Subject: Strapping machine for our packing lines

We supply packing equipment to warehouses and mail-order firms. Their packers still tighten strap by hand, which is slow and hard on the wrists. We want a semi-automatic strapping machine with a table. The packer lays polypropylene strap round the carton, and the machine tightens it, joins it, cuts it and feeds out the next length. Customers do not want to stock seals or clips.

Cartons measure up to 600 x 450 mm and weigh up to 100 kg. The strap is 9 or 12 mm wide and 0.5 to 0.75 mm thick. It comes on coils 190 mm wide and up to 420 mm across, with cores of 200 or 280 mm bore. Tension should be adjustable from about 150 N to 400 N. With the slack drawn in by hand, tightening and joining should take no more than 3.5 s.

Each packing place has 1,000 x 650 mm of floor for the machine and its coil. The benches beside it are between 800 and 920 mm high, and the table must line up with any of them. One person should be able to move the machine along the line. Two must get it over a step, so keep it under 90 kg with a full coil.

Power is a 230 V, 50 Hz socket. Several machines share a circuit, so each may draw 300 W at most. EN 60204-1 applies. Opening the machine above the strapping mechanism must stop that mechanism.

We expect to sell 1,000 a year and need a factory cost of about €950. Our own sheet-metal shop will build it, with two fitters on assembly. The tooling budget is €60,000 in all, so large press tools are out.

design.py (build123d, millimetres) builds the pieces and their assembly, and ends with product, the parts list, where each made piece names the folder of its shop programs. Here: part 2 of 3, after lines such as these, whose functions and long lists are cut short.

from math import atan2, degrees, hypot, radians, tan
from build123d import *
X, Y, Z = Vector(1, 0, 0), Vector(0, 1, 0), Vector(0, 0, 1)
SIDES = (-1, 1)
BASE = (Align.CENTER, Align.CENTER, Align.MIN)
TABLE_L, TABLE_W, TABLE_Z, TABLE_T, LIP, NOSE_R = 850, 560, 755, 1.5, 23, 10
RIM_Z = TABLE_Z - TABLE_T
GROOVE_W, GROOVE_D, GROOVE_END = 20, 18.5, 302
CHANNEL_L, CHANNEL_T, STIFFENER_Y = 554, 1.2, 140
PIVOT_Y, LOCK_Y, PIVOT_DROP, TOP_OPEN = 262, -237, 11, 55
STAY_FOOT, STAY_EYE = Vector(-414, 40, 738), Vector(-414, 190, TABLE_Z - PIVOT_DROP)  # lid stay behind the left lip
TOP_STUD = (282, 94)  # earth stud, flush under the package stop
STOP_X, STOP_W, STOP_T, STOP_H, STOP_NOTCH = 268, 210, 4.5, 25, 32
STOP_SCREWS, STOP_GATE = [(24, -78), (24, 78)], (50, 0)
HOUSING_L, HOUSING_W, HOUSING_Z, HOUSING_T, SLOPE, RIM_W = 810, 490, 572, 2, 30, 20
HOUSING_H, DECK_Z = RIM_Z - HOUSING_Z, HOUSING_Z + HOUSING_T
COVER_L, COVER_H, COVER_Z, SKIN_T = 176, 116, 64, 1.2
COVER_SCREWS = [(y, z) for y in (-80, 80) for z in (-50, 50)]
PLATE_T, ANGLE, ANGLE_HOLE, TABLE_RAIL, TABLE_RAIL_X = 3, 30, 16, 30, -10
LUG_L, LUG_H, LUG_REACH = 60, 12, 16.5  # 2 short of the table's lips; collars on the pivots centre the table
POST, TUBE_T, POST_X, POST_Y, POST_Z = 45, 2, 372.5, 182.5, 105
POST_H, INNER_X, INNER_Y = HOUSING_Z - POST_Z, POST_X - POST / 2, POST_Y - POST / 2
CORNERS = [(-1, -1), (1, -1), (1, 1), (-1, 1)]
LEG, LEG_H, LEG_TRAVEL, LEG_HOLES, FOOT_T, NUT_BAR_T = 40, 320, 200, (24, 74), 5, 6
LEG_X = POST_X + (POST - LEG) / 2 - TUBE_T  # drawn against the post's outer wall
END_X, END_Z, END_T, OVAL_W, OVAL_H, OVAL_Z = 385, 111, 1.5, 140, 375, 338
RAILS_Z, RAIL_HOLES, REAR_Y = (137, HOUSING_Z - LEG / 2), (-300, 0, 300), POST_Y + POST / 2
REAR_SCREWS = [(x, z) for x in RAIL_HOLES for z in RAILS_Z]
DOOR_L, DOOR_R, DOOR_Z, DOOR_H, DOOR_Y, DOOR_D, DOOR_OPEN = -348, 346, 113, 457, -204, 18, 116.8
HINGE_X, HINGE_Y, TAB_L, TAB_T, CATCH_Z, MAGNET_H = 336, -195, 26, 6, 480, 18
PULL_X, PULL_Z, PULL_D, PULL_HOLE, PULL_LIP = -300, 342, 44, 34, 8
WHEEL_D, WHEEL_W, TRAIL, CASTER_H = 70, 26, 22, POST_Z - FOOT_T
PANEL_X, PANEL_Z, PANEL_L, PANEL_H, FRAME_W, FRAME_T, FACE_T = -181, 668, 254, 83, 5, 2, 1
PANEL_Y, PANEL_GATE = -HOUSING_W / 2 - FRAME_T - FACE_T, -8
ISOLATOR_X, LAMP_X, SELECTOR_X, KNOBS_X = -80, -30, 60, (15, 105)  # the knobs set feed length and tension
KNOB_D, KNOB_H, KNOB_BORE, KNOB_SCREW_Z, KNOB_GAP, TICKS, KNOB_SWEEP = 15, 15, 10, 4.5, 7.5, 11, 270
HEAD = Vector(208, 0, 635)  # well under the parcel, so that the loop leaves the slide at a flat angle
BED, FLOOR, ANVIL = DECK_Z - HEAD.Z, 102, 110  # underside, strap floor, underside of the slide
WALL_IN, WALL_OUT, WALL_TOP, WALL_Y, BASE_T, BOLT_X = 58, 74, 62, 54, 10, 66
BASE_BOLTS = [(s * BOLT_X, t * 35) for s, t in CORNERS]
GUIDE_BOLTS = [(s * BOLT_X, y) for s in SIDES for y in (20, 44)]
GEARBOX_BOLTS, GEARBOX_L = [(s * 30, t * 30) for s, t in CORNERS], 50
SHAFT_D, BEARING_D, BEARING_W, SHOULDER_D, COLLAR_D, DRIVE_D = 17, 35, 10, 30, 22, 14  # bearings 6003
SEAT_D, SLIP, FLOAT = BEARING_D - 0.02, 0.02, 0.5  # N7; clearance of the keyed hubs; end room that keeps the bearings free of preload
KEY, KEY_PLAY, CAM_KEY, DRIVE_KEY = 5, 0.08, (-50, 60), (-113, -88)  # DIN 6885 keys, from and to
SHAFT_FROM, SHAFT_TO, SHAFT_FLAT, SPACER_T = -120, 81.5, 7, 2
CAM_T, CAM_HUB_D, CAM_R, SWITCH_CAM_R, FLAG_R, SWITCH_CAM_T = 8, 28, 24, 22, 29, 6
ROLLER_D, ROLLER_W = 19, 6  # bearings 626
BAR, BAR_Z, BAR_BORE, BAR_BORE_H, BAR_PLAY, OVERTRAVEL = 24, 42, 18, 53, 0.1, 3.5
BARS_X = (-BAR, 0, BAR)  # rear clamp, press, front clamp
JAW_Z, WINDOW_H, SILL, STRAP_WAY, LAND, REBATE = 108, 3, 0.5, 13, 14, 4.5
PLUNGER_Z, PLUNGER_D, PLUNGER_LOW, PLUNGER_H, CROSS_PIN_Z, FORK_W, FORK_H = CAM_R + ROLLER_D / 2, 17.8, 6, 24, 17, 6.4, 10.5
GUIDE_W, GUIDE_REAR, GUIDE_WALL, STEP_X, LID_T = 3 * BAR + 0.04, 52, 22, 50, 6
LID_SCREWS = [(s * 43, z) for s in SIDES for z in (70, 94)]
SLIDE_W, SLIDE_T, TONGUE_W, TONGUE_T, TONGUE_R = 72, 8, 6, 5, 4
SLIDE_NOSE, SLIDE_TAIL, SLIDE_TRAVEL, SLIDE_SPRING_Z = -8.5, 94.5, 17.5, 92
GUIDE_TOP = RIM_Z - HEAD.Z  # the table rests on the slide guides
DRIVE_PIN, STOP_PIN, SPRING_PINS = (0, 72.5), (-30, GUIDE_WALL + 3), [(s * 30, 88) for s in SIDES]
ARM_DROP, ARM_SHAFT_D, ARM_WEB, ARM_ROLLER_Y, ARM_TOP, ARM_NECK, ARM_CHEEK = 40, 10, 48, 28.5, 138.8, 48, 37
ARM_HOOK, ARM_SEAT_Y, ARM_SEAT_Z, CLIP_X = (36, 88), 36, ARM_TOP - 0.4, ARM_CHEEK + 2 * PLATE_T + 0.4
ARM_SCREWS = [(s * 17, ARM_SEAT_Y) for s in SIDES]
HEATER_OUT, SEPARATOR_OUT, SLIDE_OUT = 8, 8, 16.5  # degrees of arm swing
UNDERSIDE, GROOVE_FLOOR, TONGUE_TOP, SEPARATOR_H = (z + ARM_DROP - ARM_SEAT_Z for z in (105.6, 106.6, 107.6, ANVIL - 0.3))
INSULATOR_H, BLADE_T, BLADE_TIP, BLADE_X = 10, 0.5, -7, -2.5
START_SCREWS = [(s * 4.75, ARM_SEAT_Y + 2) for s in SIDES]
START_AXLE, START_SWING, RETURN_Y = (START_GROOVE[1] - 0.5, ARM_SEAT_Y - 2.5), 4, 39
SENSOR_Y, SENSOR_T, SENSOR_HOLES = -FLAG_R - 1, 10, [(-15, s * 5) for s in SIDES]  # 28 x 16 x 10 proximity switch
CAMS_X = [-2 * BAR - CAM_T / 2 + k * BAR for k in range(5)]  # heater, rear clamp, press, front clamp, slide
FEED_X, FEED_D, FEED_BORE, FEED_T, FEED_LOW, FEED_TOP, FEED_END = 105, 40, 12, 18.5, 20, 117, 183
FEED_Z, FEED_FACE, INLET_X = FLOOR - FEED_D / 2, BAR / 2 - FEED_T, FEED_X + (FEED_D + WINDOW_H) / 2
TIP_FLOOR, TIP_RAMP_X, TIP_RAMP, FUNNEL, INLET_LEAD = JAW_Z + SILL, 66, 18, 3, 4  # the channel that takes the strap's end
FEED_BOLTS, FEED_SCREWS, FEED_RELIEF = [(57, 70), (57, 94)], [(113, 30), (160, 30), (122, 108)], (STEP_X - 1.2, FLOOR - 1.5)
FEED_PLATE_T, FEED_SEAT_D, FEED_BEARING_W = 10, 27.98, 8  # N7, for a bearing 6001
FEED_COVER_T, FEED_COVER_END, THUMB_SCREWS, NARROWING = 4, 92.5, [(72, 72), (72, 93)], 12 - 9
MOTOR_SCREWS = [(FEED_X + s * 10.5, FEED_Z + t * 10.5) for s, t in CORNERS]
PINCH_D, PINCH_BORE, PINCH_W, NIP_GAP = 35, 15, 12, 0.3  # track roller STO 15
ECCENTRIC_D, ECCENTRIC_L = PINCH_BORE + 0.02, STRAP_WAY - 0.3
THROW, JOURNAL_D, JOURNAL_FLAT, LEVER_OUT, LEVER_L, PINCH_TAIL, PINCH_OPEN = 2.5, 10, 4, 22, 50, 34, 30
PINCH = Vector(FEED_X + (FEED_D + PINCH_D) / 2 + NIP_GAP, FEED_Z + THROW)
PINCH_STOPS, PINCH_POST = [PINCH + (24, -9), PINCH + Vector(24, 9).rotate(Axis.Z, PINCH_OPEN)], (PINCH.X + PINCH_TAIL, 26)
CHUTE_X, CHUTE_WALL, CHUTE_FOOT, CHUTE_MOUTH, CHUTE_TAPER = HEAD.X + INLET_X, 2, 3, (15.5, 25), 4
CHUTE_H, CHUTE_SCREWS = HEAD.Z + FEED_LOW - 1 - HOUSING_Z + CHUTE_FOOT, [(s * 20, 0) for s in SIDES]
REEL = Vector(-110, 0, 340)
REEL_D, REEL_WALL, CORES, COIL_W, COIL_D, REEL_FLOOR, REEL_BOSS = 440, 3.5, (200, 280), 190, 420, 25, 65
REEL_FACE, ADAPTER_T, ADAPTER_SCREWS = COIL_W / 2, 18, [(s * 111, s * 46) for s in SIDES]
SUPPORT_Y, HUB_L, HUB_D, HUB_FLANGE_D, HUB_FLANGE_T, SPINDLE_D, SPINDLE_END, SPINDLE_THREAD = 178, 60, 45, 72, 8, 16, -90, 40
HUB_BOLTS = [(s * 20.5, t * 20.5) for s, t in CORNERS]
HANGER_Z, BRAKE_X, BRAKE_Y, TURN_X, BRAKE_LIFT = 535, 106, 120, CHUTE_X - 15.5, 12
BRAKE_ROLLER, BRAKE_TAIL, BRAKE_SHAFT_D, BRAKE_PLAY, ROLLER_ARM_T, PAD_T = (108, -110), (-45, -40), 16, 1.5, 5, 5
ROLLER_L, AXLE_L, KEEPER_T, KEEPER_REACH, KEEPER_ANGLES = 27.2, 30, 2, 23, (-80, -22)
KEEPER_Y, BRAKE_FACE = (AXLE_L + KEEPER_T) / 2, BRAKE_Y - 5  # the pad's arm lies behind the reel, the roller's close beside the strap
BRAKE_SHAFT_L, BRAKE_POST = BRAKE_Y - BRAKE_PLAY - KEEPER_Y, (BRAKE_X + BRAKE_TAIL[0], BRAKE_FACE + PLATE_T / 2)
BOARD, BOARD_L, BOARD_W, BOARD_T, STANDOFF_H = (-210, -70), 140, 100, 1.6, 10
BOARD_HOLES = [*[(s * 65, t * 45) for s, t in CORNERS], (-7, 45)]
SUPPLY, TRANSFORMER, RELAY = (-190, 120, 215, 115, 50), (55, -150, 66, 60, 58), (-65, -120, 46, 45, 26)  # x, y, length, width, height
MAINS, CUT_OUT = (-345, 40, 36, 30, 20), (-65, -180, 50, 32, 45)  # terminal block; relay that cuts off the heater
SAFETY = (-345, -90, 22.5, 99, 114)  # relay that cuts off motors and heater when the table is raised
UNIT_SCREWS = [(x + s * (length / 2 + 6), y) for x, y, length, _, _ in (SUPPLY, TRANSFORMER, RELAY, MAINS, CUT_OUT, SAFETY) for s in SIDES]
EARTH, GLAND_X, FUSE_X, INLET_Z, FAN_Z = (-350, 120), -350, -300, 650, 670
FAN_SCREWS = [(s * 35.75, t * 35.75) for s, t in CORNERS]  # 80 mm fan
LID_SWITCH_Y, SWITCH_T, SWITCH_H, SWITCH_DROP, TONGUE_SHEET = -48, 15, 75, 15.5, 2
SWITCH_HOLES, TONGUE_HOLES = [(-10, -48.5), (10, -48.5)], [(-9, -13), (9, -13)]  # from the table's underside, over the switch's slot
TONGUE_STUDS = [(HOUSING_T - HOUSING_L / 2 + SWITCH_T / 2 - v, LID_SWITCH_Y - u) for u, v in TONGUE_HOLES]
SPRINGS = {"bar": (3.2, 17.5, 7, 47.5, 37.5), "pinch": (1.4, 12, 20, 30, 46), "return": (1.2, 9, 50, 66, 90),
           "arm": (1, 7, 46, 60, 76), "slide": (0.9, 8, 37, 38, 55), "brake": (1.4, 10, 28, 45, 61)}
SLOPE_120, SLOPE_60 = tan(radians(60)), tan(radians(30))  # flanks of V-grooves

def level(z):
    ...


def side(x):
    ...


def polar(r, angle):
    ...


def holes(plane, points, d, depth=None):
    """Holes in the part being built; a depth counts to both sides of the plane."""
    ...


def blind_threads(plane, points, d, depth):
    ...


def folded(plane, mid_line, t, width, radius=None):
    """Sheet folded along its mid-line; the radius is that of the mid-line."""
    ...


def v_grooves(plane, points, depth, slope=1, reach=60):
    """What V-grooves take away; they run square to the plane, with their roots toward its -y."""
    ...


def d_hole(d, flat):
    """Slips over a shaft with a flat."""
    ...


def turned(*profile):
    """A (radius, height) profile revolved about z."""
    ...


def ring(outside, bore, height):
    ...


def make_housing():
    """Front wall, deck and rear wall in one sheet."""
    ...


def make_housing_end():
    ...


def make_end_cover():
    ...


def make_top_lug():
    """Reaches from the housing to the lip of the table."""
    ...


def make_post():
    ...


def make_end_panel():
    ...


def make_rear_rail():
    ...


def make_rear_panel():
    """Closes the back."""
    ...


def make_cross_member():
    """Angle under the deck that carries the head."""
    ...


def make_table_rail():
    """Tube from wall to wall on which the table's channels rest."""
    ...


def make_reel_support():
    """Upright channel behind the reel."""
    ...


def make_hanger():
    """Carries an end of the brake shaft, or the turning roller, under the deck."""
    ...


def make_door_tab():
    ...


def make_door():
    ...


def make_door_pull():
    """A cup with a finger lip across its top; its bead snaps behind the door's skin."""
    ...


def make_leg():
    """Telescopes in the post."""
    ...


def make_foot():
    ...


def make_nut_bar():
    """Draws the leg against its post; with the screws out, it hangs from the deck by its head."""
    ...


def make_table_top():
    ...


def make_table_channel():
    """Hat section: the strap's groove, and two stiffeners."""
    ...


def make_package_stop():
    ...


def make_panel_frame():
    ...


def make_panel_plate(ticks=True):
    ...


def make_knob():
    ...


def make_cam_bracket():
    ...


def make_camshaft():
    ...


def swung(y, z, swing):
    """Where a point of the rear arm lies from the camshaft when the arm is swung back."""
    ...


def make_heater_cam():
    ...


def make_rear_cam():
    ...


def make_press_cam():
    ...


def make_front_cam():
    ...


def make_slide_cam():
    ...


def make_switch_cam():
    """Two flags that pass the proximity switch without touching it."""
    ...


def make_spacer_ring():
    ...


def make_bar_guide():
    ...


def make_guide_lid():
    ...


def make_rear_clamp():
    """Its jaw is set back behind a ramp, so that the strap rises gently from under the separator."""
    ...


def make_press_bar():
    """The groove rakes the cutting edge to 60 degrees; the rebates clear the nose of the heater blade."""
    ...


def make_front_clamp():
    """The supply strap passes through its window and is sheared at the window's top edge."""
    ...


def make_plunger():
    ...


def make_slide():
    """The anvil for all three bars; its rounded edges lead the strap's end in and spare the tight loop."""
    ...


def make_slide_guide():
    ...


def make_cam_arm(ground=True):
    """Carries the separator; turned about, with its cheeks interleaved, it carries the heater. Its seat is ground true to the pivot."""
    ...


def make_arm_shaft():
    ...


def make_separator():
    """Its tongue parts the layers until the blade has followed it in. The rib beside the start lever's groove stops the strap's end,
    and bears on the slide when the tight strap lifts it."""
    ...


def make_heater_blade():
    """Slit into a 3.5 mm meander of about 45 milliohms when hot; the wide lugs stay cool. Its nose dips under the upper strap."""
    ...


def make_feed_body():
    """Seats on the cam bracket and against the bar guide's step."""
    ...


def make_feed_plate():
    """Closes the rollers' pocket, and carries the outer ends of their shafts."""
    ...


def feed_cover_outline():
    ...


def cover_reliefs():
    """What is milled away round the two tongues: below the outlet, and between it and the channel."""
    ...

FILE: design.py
def make_feed_cover():
    """Comes off by hand to clear a jam. Its tongues are the front walls of outlet and channel: on the spacer for 12 mm strap, without it for 9."""
    with BuildPart() as cover:
        extrude(feed_cover_outline(), amount=NARROWING + FEED_COVER_T)
        with BuildSketch():
            for relief in cover_reliefs():
                Polygon(*relief, align=None)
        extrude(amount=NARROWING, mode=Mode.SUBTRACT)
        add(v_grooves(Plane((0, FEED_TOP, 0), Y, -X), [(0, 0)], FUNNEL, reach=FEED_END), mode=Mode.SUBTRACT)
        add(v_grooves(Plane((FEED_COVER_END, 0, 0), X, Y), [(0, 0)], NARROWING, SLOPE_120, FEED_END), mode=Mode.SUBTRACT)
        holes(Plane.XY, THUMB_SCREWS, 4.3)
    return cover.part


def make_width_spacer():
    """For 9 mm strap it goes under the thumb screws' heads."""
    with BuildPart() as spacer:
        with BuildSketch():
            SlotArc(Edge.make_line(*THUMB_SCREWS), 14)
        extrude(amount=NARROWING)
        holes(Plane.XY, THUMB_SCREWS, 4.5)
    return spacer.part


def make_feed_roller():
    """Knurled, and keyed to the motor's shaft."""
    with BuildPart() as roller:
        Cylinder(FEED_D / 2, STRAP_WAY - 0.6)
        chamfer(roller.edges().filter_by(GeomType.CIRCLE), 0.5)
        Hole(FEED_BORE / 2)
        Box(FEED_BORE / 2 + 1.8, 4 + KEY_PLAY, STRAP_WAY, align=(Align.MIN, Align.CENTER, Align.CENTER), mode=Mode.SUBTRACT)
    return roller.part


def make_pinch_shaft():
    """An eccentric: a light spring on its lever presses the roller on the strap with about 450 N."""
    r, end = JOURNAL_D / 2 - 0.025, LEVER_OUT + PLATE_T - 0.2
    with BuildPart() as shaft:
        add(turned((0, 0.5 - BAR / 2), (r - 0.5, 0.5 - BAR / 2), (r, 1 - BAR / 2), (r, end - 0.5), (r - 0.5, end), (0, end)))
        with Locations((0, -THROW)):
            Cylinder(ECCENTRIC_D / 2, ECCENTRIC_L)
        with Locations((JOURNAL_FLAT + 5, 0, LEVER_OUT)):
            Box(10, JOURNAL_D, 10, align=BASE, mode=Mode.SUBTRACT)
        blind_threads(level(end), [(0, 0)], 6, 12)
    return shaft.part


def make_pinch_lever():
    """Pressed down, it opens the rollers for threading; its lower stop keeps them from touching."""
    with BuildPart() as lever:
        with BuildSketch():
            SlotArc(Edge.make_line((-LEVER_L, 0), (PINCH_TAIL, 0)), 12)
            Circle(JOURNAL_D)
            add(d_hole(JOURNAL_D, JOURNAL_FLAT), mode=Mode.SUBTRACT)
        extrude(amount=PLATE_T)
        holes(Plane.XY, [(PINCH_TAIL, 0)], 3)
    return lever.part


def chute_cone(wall):
    with BuildPart() as cone:
        with BuildSketch():
            Rectangle(*[size + 2 * wall for size in CHUTE_MOUTH])
        extrude(amount=CHUTE_H, taper=CHUTE_TAPER)
        fillet(cone.edges().group_by(Axis.Z)[1], wall + 0.5)
    return cone.part


def make_inlet_chute():
    """Funnels the strap from under the deck into the feed unit."""
    with BuildPart() as chute:
        with BuildSketch():
            RectangleRounded(2 * CHUTE_SCREWS[1][0] + 14, CHUTE_MOUTH[1] + 6, 5)
        extrude(amount=CHUTE_FOOT, taper=1)
        add(chute_cone(CHUTE_WALL))
        add(chute_cone(0), mode=Mode.SUBTRACT)
        holes(Plane.XY, CHUTE_SCREWS, 4.5)
    return chute.part


# Reel and brake

def make_reel_hub():
    with BuildPart() as hub:
        Cylinder(HUB_FLANGE_D / 2, HUB_FLANGE_T, align=BASE)
        Cylinder(HUB_D / 2, HUB_L, align=BASE)
        Hole(SHOULDER_D / 2)
        for z in (0, HUB_L):
            holes(level(z), [(0, 0)], SEAT_D, BEARING_W)
        holes(Plane.XY, HUB_BOLTS, 6.6)
    return hub.part


def reel_shaft_profile():
    r, seat, end = SPINDLE_D / 2, SUPPORT_Y - HUB_L, SUPPORT_Y + FLOAT
    return [(r - 1.5, SPINDLE_END), (r, SPINDLE_END + 1.5), (r, REEL_BOSS), (COLLAR_D / 2, REEL_BOSS), (COLLAR_D / 2, seat),
            (SHAFT_D / 2, seat), (SHAFT_D / 2, end - 0.5), (SHAFT_D / 2 - 0.5, end)]


def make_reel_shaft():
    with BuildPart() as shaft:
        add(turned((0, SPINDLE_END), *reel_shaft_profile(), (0, SUPPORT_Y + FLOAT)))
        blind_threads(level(SUPPORT_Y + FLOAT), [(0, 0)], 6, 12)
    return shaft.part


def flange_face():
    """The side toward the coil: a deep spigot for cores of 200 bore, and a flat face out to the rim."""
    r = CORES[0] / 2 - 0.5
    return [(SPINDLE_D / 2 + 0.2, REEL_FLOOR), (r - 2, REEL_FLOOR), (r, REEL_FACE), (REEL_D / 2 - 0.4, REEL_FACE), (REEL_D / 2, REEL_FACE + 16)]


def make_reel_flange():
    w, (bore, *steps, rim) = REEL_WALL, flange_face()
    back = [(rim[0] - w + 0.5, rim[1])] + [(r - w, z + w) for r, z in steps[::-1]]
    with BuildPart() as flange:
        add(turned(bore, *steps, rim, *back, (11.6, REEL_FLOOR + w), (11.2, REEL_BOSS), (bore[0] + 0.4, REEL_BOSS)))
        for r0, r1, z, height in ((10.5, steps[0][0] - 2, REEL_FLOOR + w, 16), (steps[1][0] - 1, rim[0] - 2, REEL_FACE + w, 9)):
            with BuildSketch(level(z - 1)):
                with PolarLocations((r0 + r1) / 2, 8):
                    Rectangle(r1 - r0, 2.4)
            extrude(amount=height, taper=1)
        holes(Plane.XY, ADAPTER_SCREWS, 4.5)
    return flange.part


def make_core_adapter():
    """Widens the spigot for cores of 280 bore; it is unscrewed for those of 200."""
    with BuildPart() as adapter:
        add(ring(CORES[1] - 1, CORES[0], ADAPTER_T))
        holes(Plane.XY, ADAPTER_SCREWS, 3)
    return adapter.part


def make_brake_arm():
    """Carries the pad, and the spring that presses it on the rear flange."""
    t, x, z = PLATE_T, REEL.X + REEL_D / 2 + PAD_T - BRAKE_X - 0.4, REEL.Z - HANGER_Z
    with BuildPart() as arm:
        add(folded(level(z), [(x + 30, t / 2), (x + t / 2, t / 2), (x + t / 2, REEL_FACE - 6 - BRAKE_FACE)], t, 30))
        with BuildSketch(Plane.XZ):
            Polygon((x + 10, z + 15), (x + 30, z + 15), (10, 0), (-10, 0), align=None)
            Circle(14)
            SlotArc(Edge.make_line((0, 0), BRAKE_TAIL), 12)
        extrude(amount=-t)
        holes(Plane.XZ, [(0, 0)], BRAKE_SHAFT_D + 0.2)
        holes(Plane.XZ, [BRAKE_TAIL], 3)
    return arm.part


def make_roller_arm():
    """Pull on the strap raises its roller and takes the pad off the flange; its horn stops under the cross member."""
    horn = Vector(45, HOUSING_Z - PLATE_T - HANGER_Z - 7).rotate(Axis.Z, -BRAKE_LIFT)
    with BuildPart() as arm:
        with BuildSketch():
            SlotArc(Edge.make_line((0, 0), BRAKE_ROLLER), 26)
            SlotArc(Edge.make_line(Vector(BRAKE_ROLLER) / 2, horn), 14)
        extrude(amount=ROLLER_ARM_T)
        holes(Plane.XY, [(0, 0)], BRAKE_SHAFT_D + 0.3)
        holes(Plane.XY, [BRAKE_ROLLER], 6)
    return arm.part


def make_brake_shaft():
    """Joins the two arms, and turns between two hangers."""
    with BuildPart() as shaft:
        Cylinder(BRAKE_SHAFT_D / 2, BRAKE_SHAFT_L, align=BASE)
        for z in (0, BRAKE_SHAFT_L):
            blind_threads(level(z), [(0, 0)], 5, 11)
    return shaft.part

def make_strap_keeper():
    """Closes an eye round a roller, so that slack strap stays on it; the axle's shoulder clamps its lower cheek."""
    z = AXLE_L / 2
    with BuildPart() as keeper:
        add(folded(Plane.XZ, [(-9, -z), (KEEPER_REACH, -z), (KEEPER_REACH, z), (-9, z)], KEEPER_T, 24))
        fillet(keeper.edges().filter_by(Axis.Z).group_by(Axis.X)[0], 6)
        holes(level(-z), [(0, 0)], 6.4, KEEPER_T)
        holes(level(z), [(0, 0)], 8.6, KEEPER_T)
    return keeper.part


def make_brake_pad():
    with BuildPart() as pad:
        with BuildSketch():
            RectangleRounded(20, 28, 2)
        extrude(amount=PAD_T)
    return pad.part


def strap_roller_profile():
    z = ROLLER_L / 2
    return [(19, -z), (19, 3 - z), (15, 7 - z), (15, z - 7), (19, z - 3), (19, z)]


def make_strap_roller():
    return turned((4.1, -ROLLER_L / 2), *strap_roller_profile(), (4.1, ROLLER_L / 2))


def make_control_board():
    with BuildPart() as board:
        Box(BOARD_L, BOARD_W, BOARD_T, align=BASE)
        holes(Plane.XY, BOARD_HOLES, 3.2)
    return board.part


def make_spring(kind):
    wire, outside, _, _, length = SPRINGS[kind]
    return ring(outside, outside - 2 * wire, length)


# Standard parts and bought units

def rod(d, low, high):
    return turned((0, low), (d / 2, low), (d / 2, high), (0, high))


def stepped(*steps):
    """Cylinders (diameter, from, to) on one axis."""
    with BuildPart() as body:
        for step in steps:
            add(rod(*step))
    return body.part

def cap_screw(d, length, shoulder=None):
    head, height = {2: (3.8, 2), 3: (5.5, 3), 4: (7, 4), 5: (8.5, 5), 6: (10, 6)}[d]
    if shoulder:  # ISO 7379
        head, height = {5: (10, 4.5), 6: (13, 5.5)}[d]
    with BuildPart() as screw:
        add(stepped((head, 0, height), (d, -length, 0), *([(shoulder[0], -shoulder[1], 0)] if shoulder else [])))
        with BuildSketch(level(height)):
            RegularPolygon(0.4 * d, 6, major_radius=False)
        extrude(amount=-height / 2, mode=Mode.SUBTRACT)
    return screw.part


def pan_screw(d, length):
    head, height = {3: (5.6, 2.4), 4: (8, 3.1), 4.2: (8, 3.4), 5: (9.5, 3.7)}[d]
    return turned((0, -length), (d / 2, -length), (d / 2, 0), (head / 2, 0), (head / 2, height / 2), (0.3 * head, height), (0, height))


def thumb_screw():
    """DIN 464 M4x16."""
    return stepped((4, -16, 0), (8, 0, 6), (16, 6, 9.5))


def set_collar():
    """DIN 705 A6."""
    with BuildPart() as collar:
        add(ring(12, 6, 8))
        holes(side(6), [(0, 4)], 4, 6)
    return collar.part


def countersunk_screw():
    return turned((0, -12), (2, -12), (2, -2.48), (4.48, 0), (0, 0))


def nut(d, flats, height):
    with BuildPart() as body:
        with BuildSketch():
            RegularPolygon(flats / 2, 6, major_radius=False)
            Circle(d / 2, mode=Mode.SUBTRACT)
        extrude(amount=height)
    return body.part


def lock_nut(d):
    """ISO 10511."""
    return nut(d, *{4: (7, 5), 5: (8, 6.2), 6: (10, 7)}[d])


def key(span):
    with BuildPart() as body:
        with BuildSketch(Plane.YZ):
            with Locations((0, sum(span) / 2)):
                SlotOverall(span[1] - span[0], KEY, rotation=90)
        extrude(amount=KEY)
    return body.part


def spring_post():
    with BuildPart() as post:
        add(nut(5, 8, 2.5))
        add(rod(5, -8, 12))
        holes(Plane.YZ, [(0, 7)], 2.4)
    return post.part


def neck_pin(d, length, neck):
    """DIN 1469: the neck takes the loop of a spring."""
    r = d / 2 + 0.01
    return turned((0, 0), (r, 0), (r, neck - 1), (r - 0.8, neck - 1), (r - 0.8, neck + 1), (r, neck + 1), (r, length), (0, length))


def insulator():
    with BuildPart() as post:
        add(stepped((4, -9, 0), (12, 0, INSULATOR_H)))
        holes(level(INSULATOR_H), [(0, 0)], 4, 7)
    return post.part


def caster_stem():
    with BuildPart() as stem:
        add(turned((0, -14), (26, -14), (26, -11), (21, -7), (12, -5), (6, -5), (6, 20), (0, 20)))
        with Locations((0, 0, -5)):
            add(nut(12, 24, 5))
    return stem.part


def caster_fork():
    axle = (TRAIL, WHEEL_D / 2 - CASTER_H)
    with BuildPart() as fork:
        with BuildSketch(level(-23)):
            Circle(26)
            Rectangle(46, 34, align=(Align.CENTER, Align.MIN))
        extrude(amount=axle[1] + 13)
        with BuildSketch(level(-26)):
            Circle(23.5)
            Rectangle(41, 40, align=(Align.CENTER, Align.MIN))
            Rectangle(34, 80)
        extrude(amount=-CASTER_H, mode=Mode.SUBTRACT)
        with BuildSketch(Plane.YZ):
            Polygon((-27, -23), (-27, -32), (-10, -42), (TRAIL - 8, axle[1] - 10), (TRAIL + 10, axle[1] - 10), (34, -55), (34, -23), align=None)
            fillet(vertices().group_by(Axis.Y)[0], 7)
        extrude(amount=30, both=True, mode=Mode.INTERSECT)
        add(turned((0, -23), (26, -23), (24.5, -19), (22, -16), (22, -14), (0, -14)))
        with Locations(Plane.YZ), Locations(axle):
            add(rod(8, -27, 31))
            with Locations((0, 0, 23)):
                add(nut(8, 13, 6))
    return fork.part


def caster_wheel():
    with BuildPart() as wheel:
        Cylinder(WHEEL_D / 2, WHEEL_W)
        fillet(wheel.edges().filter_by(GeomType.CIRCLE), 8)
        with Locations((0, 0, WHEEL_W / 2 - 4), (0, 0, -WHEEL_W / 2)):
            add(ring(44, 18, 4), mode=Mode.SUBTRACT)
        Cylinder(8, 40)
        Hole(4.05)
    return wheel.part


def caster_pedal():
    """Rocks on the axle and pinches the wheel's hub."""
    ends = (-32, 30), (-12, -10)
    with BuildPart() as pedal:
        with BuildSketch():
            for end in ends:
                SlotArc(Edge.make_line((0, 0), end), 14)
        extrude(amount=2.5)
        with BuildSketch(*[Plane((*end, 0), Z, (1, -0.3, 0)) for end in ends]):
            with Locations((-6, 0)):
                Circle(8.5)
        extrude(amount=1.25, both=True)
        Hole(4.05)
    return pedal.part


def stay_lengths():
    """Between the eyes, with the table shut and open."""
    pivot = Vector(STAY_EYE.X, PIVOT_Y, STAY_EYE.Z)
    return [(pivot + (STAY_EYE - pivot).rotate(Axis.X, -angle) - STAY_FOOT).length for angle in (0, TOP_OPEN)]


def stay_half(*steps):
    with BuildPart() as half:
        add(stepped(*steps))
        with Locations(Plane.YZ):
            Cylinder(6, 16)
        holes(Plane.YZ, [(0, 0)], 5)
    return half.part


def stay_tube():
    shut, open_ = stay_lengths()
    return stay_half((11, 0, shut - 15)) - stepped((8.2, 20, 35 + open_ - shut), (6.1, 20, shut))


def stay_rod():
    shut, _ = stay_lengths()
    return stay_half((6, 0, shut - 25), (8.1, shut - 35, shut - 25))


def isolator_plate():
    with BuildPart() as plate:
        with BuildSketch():
            RectangleRounded(66, 66, 5)
        extrude(amount=12)
        add(rod(22, -14, 0))
        Hole(4)
    return plate.part


def isolator_handle():
    with BuildPart() as handle:
        add(turned((0, -36), (3.95, -36), (3.95, 0), (31, 0), (30, 16), (27, 16), (26, 6), (0, 6)))
        with BuildSketch(level(6)):
            with Locations((0, -4)):
                RectangleRounded(14, 52, 4)
        extrude(amount=20, taper=3)
        holes(level(26), [(0, 0)], 6, 3)
        holes(Plane.XY, [polar(22.5, a) for a in (80, 170)], 7)  # for padlocks
    return handle.part


def isolator_block():
    with BuildPart() as block:
        Box(48, 48, 50, align=BASE)
        holes(Plane.XY, [(0, 0)], 22, 12)
        holes(Plane.XY, [(0, 0)], 8, 20)  # takes the handle's shaft
    return block.part


def selector_body():
    with BuildPart() as body:
        add(stepped((29, 0, 11), (22, -45, 0)))
        with Locations((0, 14.5)):  # index
            Cylinder(1.5, 6, align=BASE)
        holes(level(11), [(0, 0)], 8, 8)
    return body.part


def selector_handle():
    with BuildPart() as handle:
        add(stepped((7.9, -7, 0), (25, 0, 4)))
        with BuildSketch():
            RectangleRounded(8, 28, 2)
        extrude(amount=19, taper=2)
    return handle.part


def potentiometer():
    with BuildPart() as pot:
        add(stepped((24, -17, -5), (10, -5, 6)))
        holes(level(6), [(0, 0)], 6.1, 16)
    return pot.part


def safety_switch():
    """Its contacts are shut only while the tongue is in the slot."""
    hanging = (Align.CENTER, Align.MAX, Align.CENTER)
    with BuildPart() as switch:
        with Locations((0, -SWITCH_DROP)):
            Box(30, SWITCH_H, SWITCH_T, align=hanging)
            Box(18, 24, 4, align=hanging, mode=Mode.SUBTRACT)
        holes(Plane.XY, SWITCH_HOLES, 4.3)
    return switch.part


def switch_tongue():
    """Hangs from the table, whose underside is at y = 0."""
    with BuildPart() as tongue:
        Box(14, 37.5, TONGUE_SHEET, align=(Align.CENTER, Align.MAX, Align.CENTER))
        Box(30, TONGUE_SHEET, 22, align=(Align.CENTER, Align.MAX, Align.MAX))
        holes(Plane.XZ, TONGUE_HOLES, 4.3)
    return tongue.part


def proximity_switch():
    with BuildPart() as switch:
        Box(28, 16, SENSOR_T, align=(Align.MAX, Align.CENTER, Align.MIN))
        holes(Plane.XY, SENSOR_HOLES, 3.3)
    return switch.part


def start_switch():
    with BuildPart() as switch:
        with Locations((0, ARM_SEAT_Y)):
            Box(20, 11, 6.6, align=BASE)
        holes(Plane.XY, START_SCREWS, 2.2)
        holes(Plane.XY, [START_AXLE], 1.7)
    return switch.part


def start_lever():
    """Its blade reaches below the tongue's top, so the strap's end cannot slip under it."""
    low, high = GROOVE_FLOOR + 0.3, SEPARATOR_H - 0.3
    with BuildPart() as lever:
        add(rod(1.6, 1, high))
        with Locations((0, 0, low)):
            Box(0.5, START_AXLE[1] - BLADE_TIP - 1.1, high - low, align=(Align.CENTER, Align.MAX, Align.MIN))
    return lever.part


def cam_gearmotor():
    with BuildPart() as motor:
        Box(76, 76, GEARBOX_L, align=BASE)
        with Locations(Plane((38, 8, GEARBOX_L / 2 - 8), Z, X)):
            add(stepped((48, 0, 22), (63, 22, 130)))
        Hole(12.55)
        holes(Plane.XY, GEARBOX_BOLTS, 5.5)
    return motor.part


def gearmotor_sleeve():
    with BuildPart() as sleeve:
        add(ring(25, DRIVE_D, GEARBOX_L - 2))
        Box(DRIVE_D / 2 + 2.3, KEY, GEARBOX_L, align=(Align.MIN, Align.CENTER, Align.MIN), mode=Mode.SUBTRACT)
    return sleeve.part


def feed_gearmotor():
    with BuildPart() as motor:
        add(stepped((17.95, -3, 0), (52, 0, 55), (60, 55, 160)))
        holes(Plane.XY, [(0, 0)], FEED_BORE + 0.1, 20)
        holes(Plane.XY, [(x - FEED_X, z - FEED_Z) for x, z in MOTOR_SCREWS], 4, 10)
    return motor.part


def feed_motor_shaft():
    with BuildPart() as shaft:
        add(rod(FEED_BORE - 0.02, -FEED_T - FEED_PLATE_T, 20))
        with Locations((FEED_BORE / 2 - 0.5, 0, -BAR / 2)):
            Box(4, 4, 10)
    return shaft.part


def footed_unit(x, y, length, width, height):
    with BuildPart() as unit:
        Box(length, width, height, align=BASE)
        Box(length + 24, 20, 2, align=BASE)
        holes(Plane.XY, [(s * (length / 2 + 6), 0) for s in SIDES], 4.5)
    return unit.part


def fan():
    with BuildPart() as body:
        Box(80, 80, 25, align=BASE)
        Hole(38)
        Cylinder(16, 25, align=BASE)
        with PolarLocations(27, 4):
            Box(24, 4, 3, align=BASE)
        holes(Plane.XY, FAN_SCREWS, 4.4)
    return body.part


def gland():
    with BuildPart() as body:
        add(nut(8, 19, 3.5))
        add(stepped((16, -8, 0), (15.2, 0, 25), (21.2, 5.5, 21)))
        Hole(4)
    return body.part


def mains_plug():
    with BuildPart() as plug:
        add(turned((0, 0), (7, 0), (9, 20), (18, 30), (18, 48), (0, 48)))
        with Locations((-9.5, 0, 48), (9.5, 0, 48)):
            Cylinder(2.4, 19, align=BASE)
    return plug.part


def star_knob():
    with BuildPart() as knob:
        with BuildSketch(level(18)):
            Circle(40)
            with PolarLocations(47, 7):
                Circle(13, mode=Mode.SUBTRACT)
        extrude(amount=20)
        Cylinder(17.5, 18, align=BASE)
        Hole(SPINDLE_D / 2)
    return knob.part


def on(point, axis=Z, x_dir=None):
    """The place whose z axis points along axis."""
    return Plane(origin=point, x_dir=x_dir, z_dir=axis).location


def head(x, y, z):
    return HEAD + (x, y, z)


def panel(x, out=0):
    return on((PANEL_X + x, PANEL_Y - out, PANEL_Z), -Y, X)


def placed(piece, places):
    return [place * piece for place in places]


def hung(kind, start, end):
    """A spring midway between the points that it hooks on."""
    way = (end - start).normalized()
    return on((start + end - way * SPRINGS[kind][4]) / 2, way) * make_spring(kind)


if __name__ == "__main__":
    shaft_line = lambda x: on(head(x, 0, 0), X, Y)
    rear_arm, front_arm = Pos(head(0, 0, -ARM_DROP)), Pos(head(0, 0, -ARM_DROP)) * Rot(X=HEATER_OUT) * Rot(Z=180)
    arms, rear_seat, front_seat = (rear_arm, front_arm), rear_arm * Pos(Z=ARM_SEAT_Z), front_arm * Pos(Z=ARM_SEAT_Z)
    under_seat = on(Z * (ARM_TOP - ARM_SEAT_Z - PLATE_T), -Z, X)
    bead = front_seat * on((BLADE_X, 12.8, INSULATOR_H), -Z)
    roller_x = CLIP_X - 0.2
    hook_y, hook_z = swung(*ARM_HOOK, HEATER_OUT)
    arm_hooks = [(head(s * (ARM_CHEEK + PLATE_T), ARM_HOOK[0], ARM_HOOK[1] - ARM_DROP), head(s * (ARM_CHEEK + PLATE_T), -hook_y, hook_z))
                 for s in SIDES]
    return_hooks = [(head(x, RETURN_Y, BED + BASE_T + 5), head(x, RETURN_Y, PLUNGER_Z + CROSS_PIN_Z)) for x in BARS_X]
    slide_hooks = [(head(x, GUIDE_WALL + 7, SLIDE_SPRING_Z), head(x, y, SLIDE_SPRING_Z)) for x, y in SPRING_PINS]
    brake_hooks = [Vector(*BRAKE_POST, z) for z in (HANGER_Z + BRAKE_TAIL[1], HOUSING_Z - 7)]
    pinch_hooks = [head(PINCH_POST[0], -LEVER_OUT - PLATE_T / 2, z) for z in (PINCH.Y, PINCH_POST[1])]
    stay_way = (STAY_EYE - STAY_FOOT).normalized()
    pinch_axis = on(head(PINCH.X, 0, PINCH.Y), -Y, X)
    legs = [Vector(s * LEG_X, t * POST_Y, 0) for s, t in CORNERS]
    axles = [leg + (0, TRAIL, WHEEL_D / 2) for leg in legs]
    outward = [Rot(Z=90 - 90 * s) for s, t in CORNERS]
    pivots = [Vector(s * TABLE_L / 2, PIVOT_Y, TABLE_Z - PIVOT_DROP) for s in SIDES]
    lug_face = HOUSING_L / 2 + LUG_REACH
    locks = [Vector(s * (lug_face + 4), LOCK_Y, TABLE_Z - PIVOT_DROP) for s in SIDES]
    covers = [on((s * HOUSING_L / 2, 0, HOUSING_Z + COVER_Z), X * s, Y) for s in SIDES]
    hinges = Vector(HINGE_X, HINGE_Y, DOOR_Z - 1.6), Vector(HINGE_X, HINGE_Y, HOUSING_Z)
    catch = Vector(-HINGE_X, DOOR_Y + SKIN_T + MAGNET_H, CATCH_Z)
    reel_line = lambda y, way=Y: on(REEL + Y * y, way, X)
    strap_rollers = Vector(BRAKE_X + BRAKE_ROLLER[0], 0, HANGER_Z + BRAKE_ROLLER[1]), Vector(TURN_X, 0, HANGER_Z)
    keepers = [on(p, Y * s, X.rotate(Axis.Y, -angle)) for p, s, angle in zip(strap_rollers, SIDES, KEEPER_ANGLES)]
    brake_axis = lambda y, way=Y: on((BRAKE_X, y, HANGER_Z), way, X)
    chute = Pos(CHUTE_X, 0, HOUSING_Z - CHUTE_FOOT)
    sensor = on(head(WALL_OUT, SENSOR_Y, 0), X, Y)
    lid_switch = on((HOUSING_T - HOUSING_L / 2 + SWITCH_T / 2, LID_SWITCH_Y, RIM_Z), -X, -Y)
    feed_face, feed_axis = on(head(0, FEED_FACE, 0), -Y, X), on(head(FEED_X, BAR / 2, FEED_Z), Y, X)
    board = Vector(*BOARD, DECK_Z + STANDOFF_H - HOUSING_T)
    rear_wall = lambda x, z, way=Y, t=0: on((x, HOUSING_W / 2 - t, z), way, X)
    earths = Pos(*EARTH, DECK_Z), on((*TOP_STUD, RIM_Z), -Z)
    roller, big_inner, big_outer = ring(ROLLER_D, 6, ROLLER_W), ring(22.8, SHAFT_D, BEARING_W), ring(BEARING_D, 23, BEARING_W)
    cam_bearings = [shaft_line(-WALL_OUT), shaft_line(WALL_OUT - BEARING_W)]
    reel_bearings = [reel_line(SUPPORT_Y - HUB_L), reel_line(SUPPORT_Y - BEARING_W)]
    short_shoulder, long_shoulder = cap_screw(5, 13.5, (6, 4)), cap_screw(6, AXLE_L + 11, (8, AXLE_L))
    middle_shoulder = cap_screw(5, 17.5, (6, 8))
    feed_bearing = feed_face * Pos(FEED_X, FEED_Z, FEED_PLATE_T - FEED_BEARING_W)

    assembly = Compound(children=[
        Pos(Z=HOUSING_Z) * make_housing(),  # Housing
        *placed(make_housing_end(), [turn * Pos(HOUSING_L / 2, 0, HOUSING_Z) for turn in outward[:2]]),  # Housing end
        *placed(make_end_cover(), covers),  # End cover
        *placed(pan_screw(4.2, 9.5), [cover * Pos(*p, SKIN_T) for cover in covers for p in COVER_SCREWS]),  # Cover screw
        *placed(make_top_lug(), [on((s * HOUSING_L / 2, y - t * (LUG_L - LUG_H) / 2, TABLE_Z - PIVOT_DROP), X * s, Y * t)
                                 for y, t in ((PIVOT_Y, 1), (LOCK_Y, -1)) for s in SIDES]),  # Top lug
        *placed(make_post(), [Pos(s * POST_X, t * POST_Y, POST_Z) * turn for (s, t), turn in zip(CORNERS, outward)]),  # Post
        *placed(make_end_panel(), [Pos(s * END_X, 0, END_Z) * Rot(Z=90 * s) for s in SIDES]),  # End panel
        *placed(make_rear_rail(), [on((-INNER_X, REAR_Y - LEG / 2, z), X, -Z) for z in RAILS_Z]),  # Rear rail
        on((0, REAR_Y + SKIN_T, 0), -Y, X) * make_rear_panel(),  # Rear panel
        *placed(pan_screw(4.2, 9.5), [on((x, REAR_Y + SKIN_T, z), Y) for x, z in REAR_SCREWS]),  # Rear screw

        *placed(make_cross_member(), [on((HEAD.X + s * (BOLT_X + ANGLE_HOLE), 0, HOUSING_Z), -Y * s, -X * s) for s in SIDES]),  # Cross member
        on((TABLE_RAIL_X, HOUSING_T - HOUSING_W / 2, TABLE_Z - GROOVE_D - CHANNEL_T - TABLE_RAIL / 2), Y, X) * make_table_rail(),  # Table rail
        Pos(REEL + Y * SUPPORT_Y) * make_reel_support(),  # Reel support
        *placed(make_hanger(), [Pos(BRAKE_X, BRAKE_Y, HANGER_Z), Pos(BRAKE_X, KEEPER_Y - BRAKE_PLAY, HANGER_Z) * Rot(Z=180),
                                Pos(TURN_X, -KEEPER_Y, HANGER_Z) * Rot(Z=180)]),  # Hanger
        *placed(make_door_tab(), [Pos(hinges[0] - Z * TAB_T), on(catch, Y, -X)]),  # Door tab
        *placed(make_leg(), [Pos(leg + Z * POST_Z) * turn for leg, turn in zip(legs, outward)]),  # Leg
        *placed(make_foot(), [Pos(leg + Z * CASTER_H) for leg in legs]),  # Foot
        *placed(nut(12, 19, 10), [Pos(leg + Z * POST_Z) for leg in legs]),  # Caster nut

        *placed(make_nut_bar(), [on((s * (LEG_X + LEG / 2 - TUBE_T), t * POST_Y, POST_Z), -X * s, -Y * s) for s, t in CORNERS]),  # Nut bar
        *placed(ring(12, 6.4, 1.6), leg_holes := [on((s * (POST_X + POST / 2), t * POST_Y, POST_Z + z), X * s)
                                                  for s, t in CORNERS for z in LEG_HOLES]),  # Leg washer
        *placed(cap_screw(6, 16), [hole * Pos(Z=1.6) for hole in leg_holes]),  # Leg screw
        *placed(caster_stem(), [Pos(leg + Z * CASTER_H) for leg in legs]),  # Caster stem
        *placed(caster_fork(), [Pos(leg + Z * CASTER_H) for leg in legs]),  # Caster fork
        *placed(caster_wheel(), [on(axle, X) for axle in axles]),  # Caster wheel
        *placed(caster_pedal(), [on(axle - X * 26.8, X, Y) for axle in axles[:2]]),  # Caster pedal
        Pos(0, DOOR_Y, DOOR_Z) * make_door(),  # Door
        on((PULL_X, DOOR_Y, PULL_Z), -Y, X) * make_door_pull(),  # Door pull
        Pos(hinges[0]) * ring(12, 6.4, 1.6),  # Door washer
        *placed(short_shoulder, [on(hinges[0] + Z * 4), on(hinges[1] - Z * 4, -Z)]),  # Door pivot
        Pos(HINGE_X, HINGE_Y, DECK_Z) * lock_nut(5),  # Pivot nut
        on(catch, -Y) * stepped((16, 0, MAGNET_H), (5, -8, 0)),  # Door magnet

        Pos(Z=TABLE_Z) * make_table_top(),  # Table top
        *placed(make_table_channel(), [Pos(CHANNEL_L / 2 - TABLE_L / 2 + 3.2, 0, RIM_Z),
                                       *[Pos(0, s * STIFFENER_Y, RIM_Z) for s in SIDES]]),  # Table channel
        Pos(STOP_X, 0, TABLE_Z) * make_package_stop(),  # Package stop
        *placed(turned((2.5, -0.9), (3.2, -0.9), (3.2, 0), (4.35, 0), (4.35, 2), (2.5, 2)),
                [on((STOP_X + u, v, RIM_Z), -Z) for u, v in STOP_SCREWS]),  # Stop nut
        *placed(pan_screw(5, 10), [Pos(STOP_X + u, v, TABLE_Z + STOP_T) for u, v in STOP_SCREWS]),  # Stop screw
        *placed(ring(12, 6.4, 1.6), [on(p, X * s) for p, s in zip(pivots, SIDES)]),  # Pivot washer
        *placed(set_collar(), collars := [on(p + X * s * 1.7, X * s, -Z) for p, s in zip(pivots, SIDES)]),  # Pivot collar
        *placed(rod(4, -4, 0), [collar * on((7, 0, 4), X) for collar in collars]),  # Collar screw
        *placed(cap_screw(5, 25.5, (6, 16)), [on((s * (lug_face + 16), p.Y, p.Z), X * s) for p, s in zip(pivots, SIDES)]),  # Top pivot
        *placed(stepped((5, -11, 0), (7, -4, 0), (11, 0, 2.7)), [on(p, X * s) for p, s in zip(locks, SIDES)]),  # Lock screw
        on(STAY_FOOT, stay_way, X) * stay_tube(),  # Stay tube
        on(STAY_EYE, -stay_way, X) * stay_rod(),  # Stay rod
        *placed(short_shoulder, [on(STAY_FOOT + X * 12, X), on(STAY_EYE - X * 12, -X)]),  # Stay pivot

        panel(0, -FRAME_T - FACE_T) * make_panel_frame(),  # Panel frame
        panel(0, -FACE_T) * make_panel_plate(),  # Panel plate
        panel(ISOLATOR_X) * isolator_plate(),  # Isolator
        panel(ISOLATOR_X, 12) * isolator_handle(),  # Isolator handle
        panel(ISOLATOR_X, -5) * Rot(X=180) * isolator_block(),  # Isolator block
        panel(LAMP_X) * turned((0, -22), (4, -22), (4, 0), (5, 0), (4.5, 3), (3, 3), (3, -2), (0, -2)),  # Lamp holder
        panel(LAMP_X, 3) * turned((0, -5), (3, -5), (3, 0), (2.6, 1.6), (1.4, 2.6), (0, 2.8)),  # Ready lamp
        panel(LAMP_X, -9) * nut(8, 13, 4),  # Lamp nut
        panel(SELECTOR_X) * selector_body(),  # Selector
        panel(SELECTOR_X, 11) * selector_handle(),  # Selector handle
        panel(SELECTOR_X, -11) * nut(22, 27, 6),  # Selector nut
        *placed(potentiometer(), [panel(x) for x in KNOBS_X]),  # Potentiometer
        *placed(rod(6, -9, KNOB_GAP + KNOB_BORE - 0.5), [panel(x) for x in KNOBS_X]),  # Potentiometer shaft
        *placed(nut(10, 16, 5), [panel(x) for x in KNOBS_X]),  # Potentiometer nut
        *placed(make_knob(), knobs := [panel(x, KNOB_GAP) * Rot(Z=-90) for x in KNOBS_X]),  # Knob
        *placed(rod(3, -4, 0), [knob * on((7, 0, KNOB_SCREW_Z), X) for knob in knobs]),  # Knob screw

        Pos(HEAD) * make_cam_bracket(),  # Cam bracket
        *placed(cap_screw(6, 20), [on((HEAD.X + u, v, HOUSING_Z - 4.6), -Z) for u, v in BASE_BOLTS]),  # Head bolt
        *placed(ring(12, 6.4, 1.6), [on((HEAD.X + u, v, HOUSING_Z - 3), -Z) for u, v in BASE_BOLTS]),  # Head washer
        shaft_line(0) * make_camshaft(),  # Camshaft
        shaft_line(0) * Pos(X=SHAFT_D / 2 - 3) * key(CAM_KEY),  # Cam key
        shaft_line(0) * Pos(X=DRIVE_D / 2 - 3) * key(DRIVE_KEY),  # Drive key
        shaft_line(CAMS_X[0]) * make_heater_cam(),  # Heater cam
        shaft_line(CAMS_X[1]) * make_rear_cam(),  # Rear cam
        shaft_line(CAMS_X[2]) * make_press_cam(),  # Press cam
        shaft_line(CAMS_X[3]) * make_front_cam(),  # Front cam
        shaft_line(CAMS_X[4]) * make_slide_cam(),  # Slide cam
        *placed(big_inner, cam_bearings),  # Cam bearing inner
        *placed(big_outer, cam_bearings),  # Cam bearing outer
        *placed(make_spacer_ring(), [shaft_line(WALL_OUT - BEARING_W - SPACER_T), shaft_line(WALL_OUT)]),  # Spacer ring
        shaft_line(WALL_OUT + SPACER_T) * make_switch_cam(),  # Switch cam
        *placed(ring(22, 6.6, 2), ends := [shaft_line(WALL_OUT + SPACER_T + SWITCH_CAM_T), reel_line(SUPPORT_Y + FLOAT),
                                           pinch_axis * Pos(Z=LEVER_OUT + PLATE_T)]),  # End washer
        *placed(cap_screw(6, 12), [end * Pos(Z=2) for end in ends]),  # End screw
        shaft_line(-WALL_OUT - GEARBOX_L) * cam_gearmotor(),  # Cam motor
        shaft_line(-WALL_OUT - GEARBOX_L) * gearmotor_sleeve(),  # Cam motor sleeve
        *placed(cap_screw(5, 60), [on(head(-WALL_OUT - GEARBOX_L, *p), -X) for p in GEARBOX_BOLTS]),  # Gearbox bolt
        sensor * proximity_switch(),  # Cam sensor
        lid_switch * safety_switch(),  # Lid switch
        lid_switch * switch_tongue(),  # Switch tongue
        *placed(rod(4, 0, 10), [on((*p, TABLE_Z), -Z) for p in TONGUE_STUDS]),  # Tongue stud
        *placed(lock_nut(4), [on((*p, RIM_Z - TONGUE_SHEET), -Z) for p in TONGUE_STUDS]),  # Tongue nut
        *placed(cap_screw(3, 16), [sensor * Pos(*p, SENSOR_T) for p in SENSOR_HOLES]),  # Switch screw
        *placed(pan_screw(4, 25), [lid_switch * Pos(*p, SWITCH_T / 2 + HOUSING_T) for p in SWITCH_HOLES]),  # Switch bolt
        *placed(lock_nut(4), [lid_switch * on((*p, -SWITCH_T / 2), -Z) for p in SWITCH_HOLES]),  # Switch nut
        Pos(HEAD) * make_bar_guide(),  # Bar guide
        on(head(0, -BAR / 2, 0), -Y, X) * make_guide_lid(),  # Guide lid
        *placed(cap_screw(5, 16), [on(head(x, -BAR / 2 - LID_T, z), -Y) for x, z in LID_SCREWS]),  # Lid screw
        Pos(head(BARS_X[0], 0, BAR_Z)) * make_rear_clamp(),  # Rear clamp
        Pos(head(BARS_X[1], 0, BAR_Z)) * make_press_bar(),  # Press bar
        Pos(head(BARS_X[2], 0, BAR_Z)) * make_front_clamp(),  # Front clamp
        *placed(make_plunger(), [Pos(head(x, 0, PLUNGER_Z)) for x in BARS_X]),  # Plunger
        *placed(make_spring("bar"), [Pos(head(x, 0, PLUNGER_Z + PLUNGER_H)) for x in BARS_X]),  # Bar spring
        *placed(roller, [on(head(x - ROLLER_W / 2, 0, PLUNGER_Z), X) for x in BARS_X]),  # Bar roller
        *placed(rod(6, 0, 16), [on(head(x - 8, 0, PLUNGER_Z), X) for x in BARS_X]),  # Roller pin
        *placed(neck_pin(5, 55, RETURN_Y + 11), [on(head(x, -11, PLUNGER_Z + CROSS_PIN_Z), Y) for x in BARS_X]),  # Cross pin
        *[hung("return", *hooks) for hooks in return_hooks],  # Return spring
        *placed(spring_post(), [*[Pos(low - Z * 7) for low, _ in return_hooks], *[on(post - Y * 7, Y, X) for post, _ in slide_hooks],
                                on(brake_hooks[1] + Z * 7, -Z, Y), feed_face * Pos(*PINCH_POST, FEED_PLATE_T)]),  # Spring post
        Pos(head(0, 0, ANVIL)) * make_slide(),  # Slide
        on(head(*DRIVE_PIN, ANVIL + SLIDE_T), -Z) * rod(6, 0, 45),  # Slide pin
        on(head(*STOP_PIN, ANVIL + SLIDE_T), -Z) * rod(6, 0, 20),  # Stop pin
        *placed(neck_pin(6, 30, 4), [Pos(pin - Z * 4) for _, pin in slide_hooks]),  # Spring pin
        *[hung("slide", *hooks) for hooks in slide_hooks],  # Slide spring
        *placed(make_slide_guide(), [Pos(head(0, (BAR / 2 + GUIDE_REAR) / 2, FLOOR)) * turn for turn in outward[:2]]),  # Slide guide
        *placed(cap_screw(6, 60), [Pos(head(*p, GUIDE_TOP - 7)) for p in GUIDE_BOLTS]),  # Guide bolt
        *placed(make_cam_arm(), arms),  # Cam arm
        on(head(0, 0, -ARM_DROP), X) * make_arm_shaft(),  # Arm shaft
        *placed(ring(16, 8, 1), [on(head(s * CLIP_X, 0, -ARM_DROP), X * s, Y) for s in SIDES]),  # Arm clip
        on(head(-BOLT_X, 0, -ARM_DROP - ARM_SHAFT_D / 2 - 12), -Z) * rod(5, -12, 0),  # Shaft screw
        *placed(ring(10, 6.1, 2), stubs := [arm * on((roller_x, ARM_ROLLER_Y, ARM_DROP), X) for arm in arms]),  # Roller shim
        *placed(roller, [stub * Pos(Z=2) for stub in stubs]),  # Arm roller
        *placed(middle_shoulder, [stub * Pos(Z=8) for stub in stubs]),  # Roller screw
        *placed(lock_nut(5), [stub * on(Z * -PLATE_T, -Z) for stub in stubs]),  # Roller nut
        *[hung("arm", *hooks) for hooks in arm_hooks],  # Arm spring
        rear_seat * make_separator(),  # Separator
        *placed(pan_screw(4, 10), [rear_seat * Pos(*p) * under_seat for p in ARM_SCREWS]),  # Separator screw
        rear_seat * start_switch(),  # Start switch
        rear_seat * Pos(*START_AXLE) * start_lever(),  # Start lever
        *placed(cap_screw(2, 10), [rear_seat * Pos(*p, 6.6) for p in START_SCREWS]),  # Start screw
        *placed(insulator(), [front_seat * Pos(*p) for p in ARM_SCREWS]),  # Insulator
        *placed(lock_nut(4), [front_seat * Pos(*p) * under_seat for p in ARM_SCREWS]),  # Seat nut
        front_seat * Pos(Z=INSULATOR_H) * make_heater_blade(),  # Heater blade
        *placed(pan_screw(4, 6), [front_seat * Pos(*p, INSULATOR_H + BLADE_T) for p in ARM_SCREWS]),  # Blade screw
        bead * rod(2, 0, 2),  # Thermocouple

        feed_face * make_feed_body(),  # Feed body
        *placed(cap_screw(5, 30), [feed_face * Pos(*p) for p in FEED_BOLTS]),  # Feed bolt
        feed_face * make_feed_plate(),  # Feed plate
        *placed(cap_screw(5, 25), [feed_face * Pos(*p, FEED_PLATE_T) for p in FEED_SCREWS]),  # Feed screw
        feed_bearing * ring(18, FEED_BORE, FEED_BEARING_W),  # Feed bearing inner
        feed_bearing * ring(28, 18.2, FEED_BEARING_W),  # Feed bearing outer
        feed_face * make_feed_cover(),  # Feed cover
        feed_face * make_width_spacer(),  # Width spacer

        *placed(thumb_screw(), [feed_face * Pos(*p, NARROWING + FEED_COVER_T) for p in THUMB_SCREWS]),  # Thumb screw
        feed_axis * feed_gearmotor(),  # Feed motor
        feed_axis * feed_motor_shaft(),  # Feed motor shaft
        *placed(countersunk_screw(), [feed_face * Pos(*p, -STRAP_WAY - 0.12) for p in MOTOR_SCREWS]),  # Motor screw
        feed_axis * Pos(Z=-BAR / 2) * make_feed_roller(),  # Feed roller
        pinch_axis * make_pinch_shaft(),  # Pinch shaft
        pinch_axis * Pos(0, -THROW, -PINCH_W / 2) * ring(PINCH_D, PINCH_BORE, PINCH_W),  # Pinch roller
        pinch_axis * Pos(Z=LEVER_OUT) * make_pinch_lever(),  # Pinch lever
        *placed(rod(6, 0, 30), [feed_face * Pos(p - Z * 11) for p in PINCH_STOPS]),  # Lever pin
        hung("pinch", *pinch_hooks),  # Pinch spring
        chute * make_inlet_chute(),  # Inlet chute

        reel_line(SUPPORT_Y, -Y) * make_reel_hub(),  # Reel hub
        *placed(cap_screw(6, 20), [reel_line(SUPPORT_Y - HUB_FLANGE_T, -Y) * Pos(*p) for p in HUB_BOLTS]),  # Hub bolt
        *placed(lock_nut(6), [reel_line(SUPPORT_Y + PLATE_T) * Pos(*p) for p in HUB_BOLTS]),  # Hub nut
        *placed(big_inner, reel_bearings),  # Reel bearing inner
        *placed(big_outer, reel_bearings),  # Reel bearing outer

        reel_line(0) * make_reel_shaft(),  # Reel shaft
        *placed(make_reel_flange(), flanges := [reel_line(0), reel_line(0, -Y)]),  # Reel flange
        *placed(make_core_adapter(), [flange * Pos(Z=REEL_FACE - ADAPTER_T) for flange in flanges]),  # Core adapter
        *placed(pan_screw(4.2, 19), [flange * Pos(*p, REEL_FACE + REEL_WALL) for flange in flanges for p in ADAPTER_SCREWS]),  # Adapter screw
        reel_line(-COIL_W / 2) * ring(COIL_D, CORES[1], COIL_W),  # Strap coil
        reel_line(-REEL_BOSS, -Y) * star_knob(),  # Hand nut
        Pos(BRAKE_X, BRAKE_FACE, HANGER_Z) * make_brake_arm(),  # Brake arm
        brake_axis(KEEPER_Y) * make_brake_shaft(),  # Brake shaft
        brake_axis(KEEPER_Y + ROLLER_ARM_T, -Y) * make_roller_arm(),  # Roller arm
        *placed(middle_shoulder, [brake_axis(KEEPER_Y - 8, -Y), brake_axis(KEEPER_Y + BRAKE_SHAFT_L + 8)]),  # Brake pivot
        on((REEL.X + REEL_D / 2 - 0.4, REEL_FACE + 6, REEL.Z), X, Y) * make_brake_pad(),  # Brake pad
        hung("brake", *brake_hooks),  # Brake spring
        Pos(brake_hooks[1] + Z * (7 + HOUSING_T)) * nut(5, 8, 4.7),  # Post nut
        *placed(make_strap_roller(), keepers),  # Strap roller
        *placed(make_strap_keeper(), keepers),  # Strap keeper
        *placed(long_shoulder, [keeper * Pos(Z=KEEPER_Y) for keeper in keepers]),  # Roller axle
        keepers[1] * on(Z * -(KEEPER_Y + PLATE_T), -Z) * nut(6, 10, 5.2),  # Hanger nut

        *placed(ring(4.2, 3, STANDOFF_H), [Pos(BOARD[0] + u, BOARD[1] + v, HOUSING_Z) for u, v in BOARD_HOLES]),  # Standoff
        Pos(board) * make_control_board(),  # Control board
        *placed(pan_screw(3, 6), [Pos(board + (*p, BOARD_T)) for p in BOARD_HOLES]),  # Board screw
        Pos(*SUPPLY[:2], DECK_Z) * footed_unit(*SUPPLY),  # Power supply
        Pos(*TRANSFORMER[:2], DECK_Z) * footed_unit(*TRANSFORMER),  # Heater transformer
        Pos(*RELAY[:2], DECK_Z) * footed_unit(*RELAY),  # Heater relay
        Pos(*MAINS[:2], DECK_Z) * footed_unit(*MAINS),  # Terminal block
        Pos(*CUT_OUT[:2], DECK_Z) * footed_unit(*CUT_OUT),  # Cut-out relay
        Pos(*SAFETY[:2], DECK_Z) * footed_unit(*SAFETY),  # Safety relay
        *placed(pan_screw(4, 10), [*[Pos(*p, DECK_Z + 2) for p in UNIT_SCREWS], *[chute * on((*p, 0), -Z) for p in CHUTE_SCREWS]]),  # Unit screw
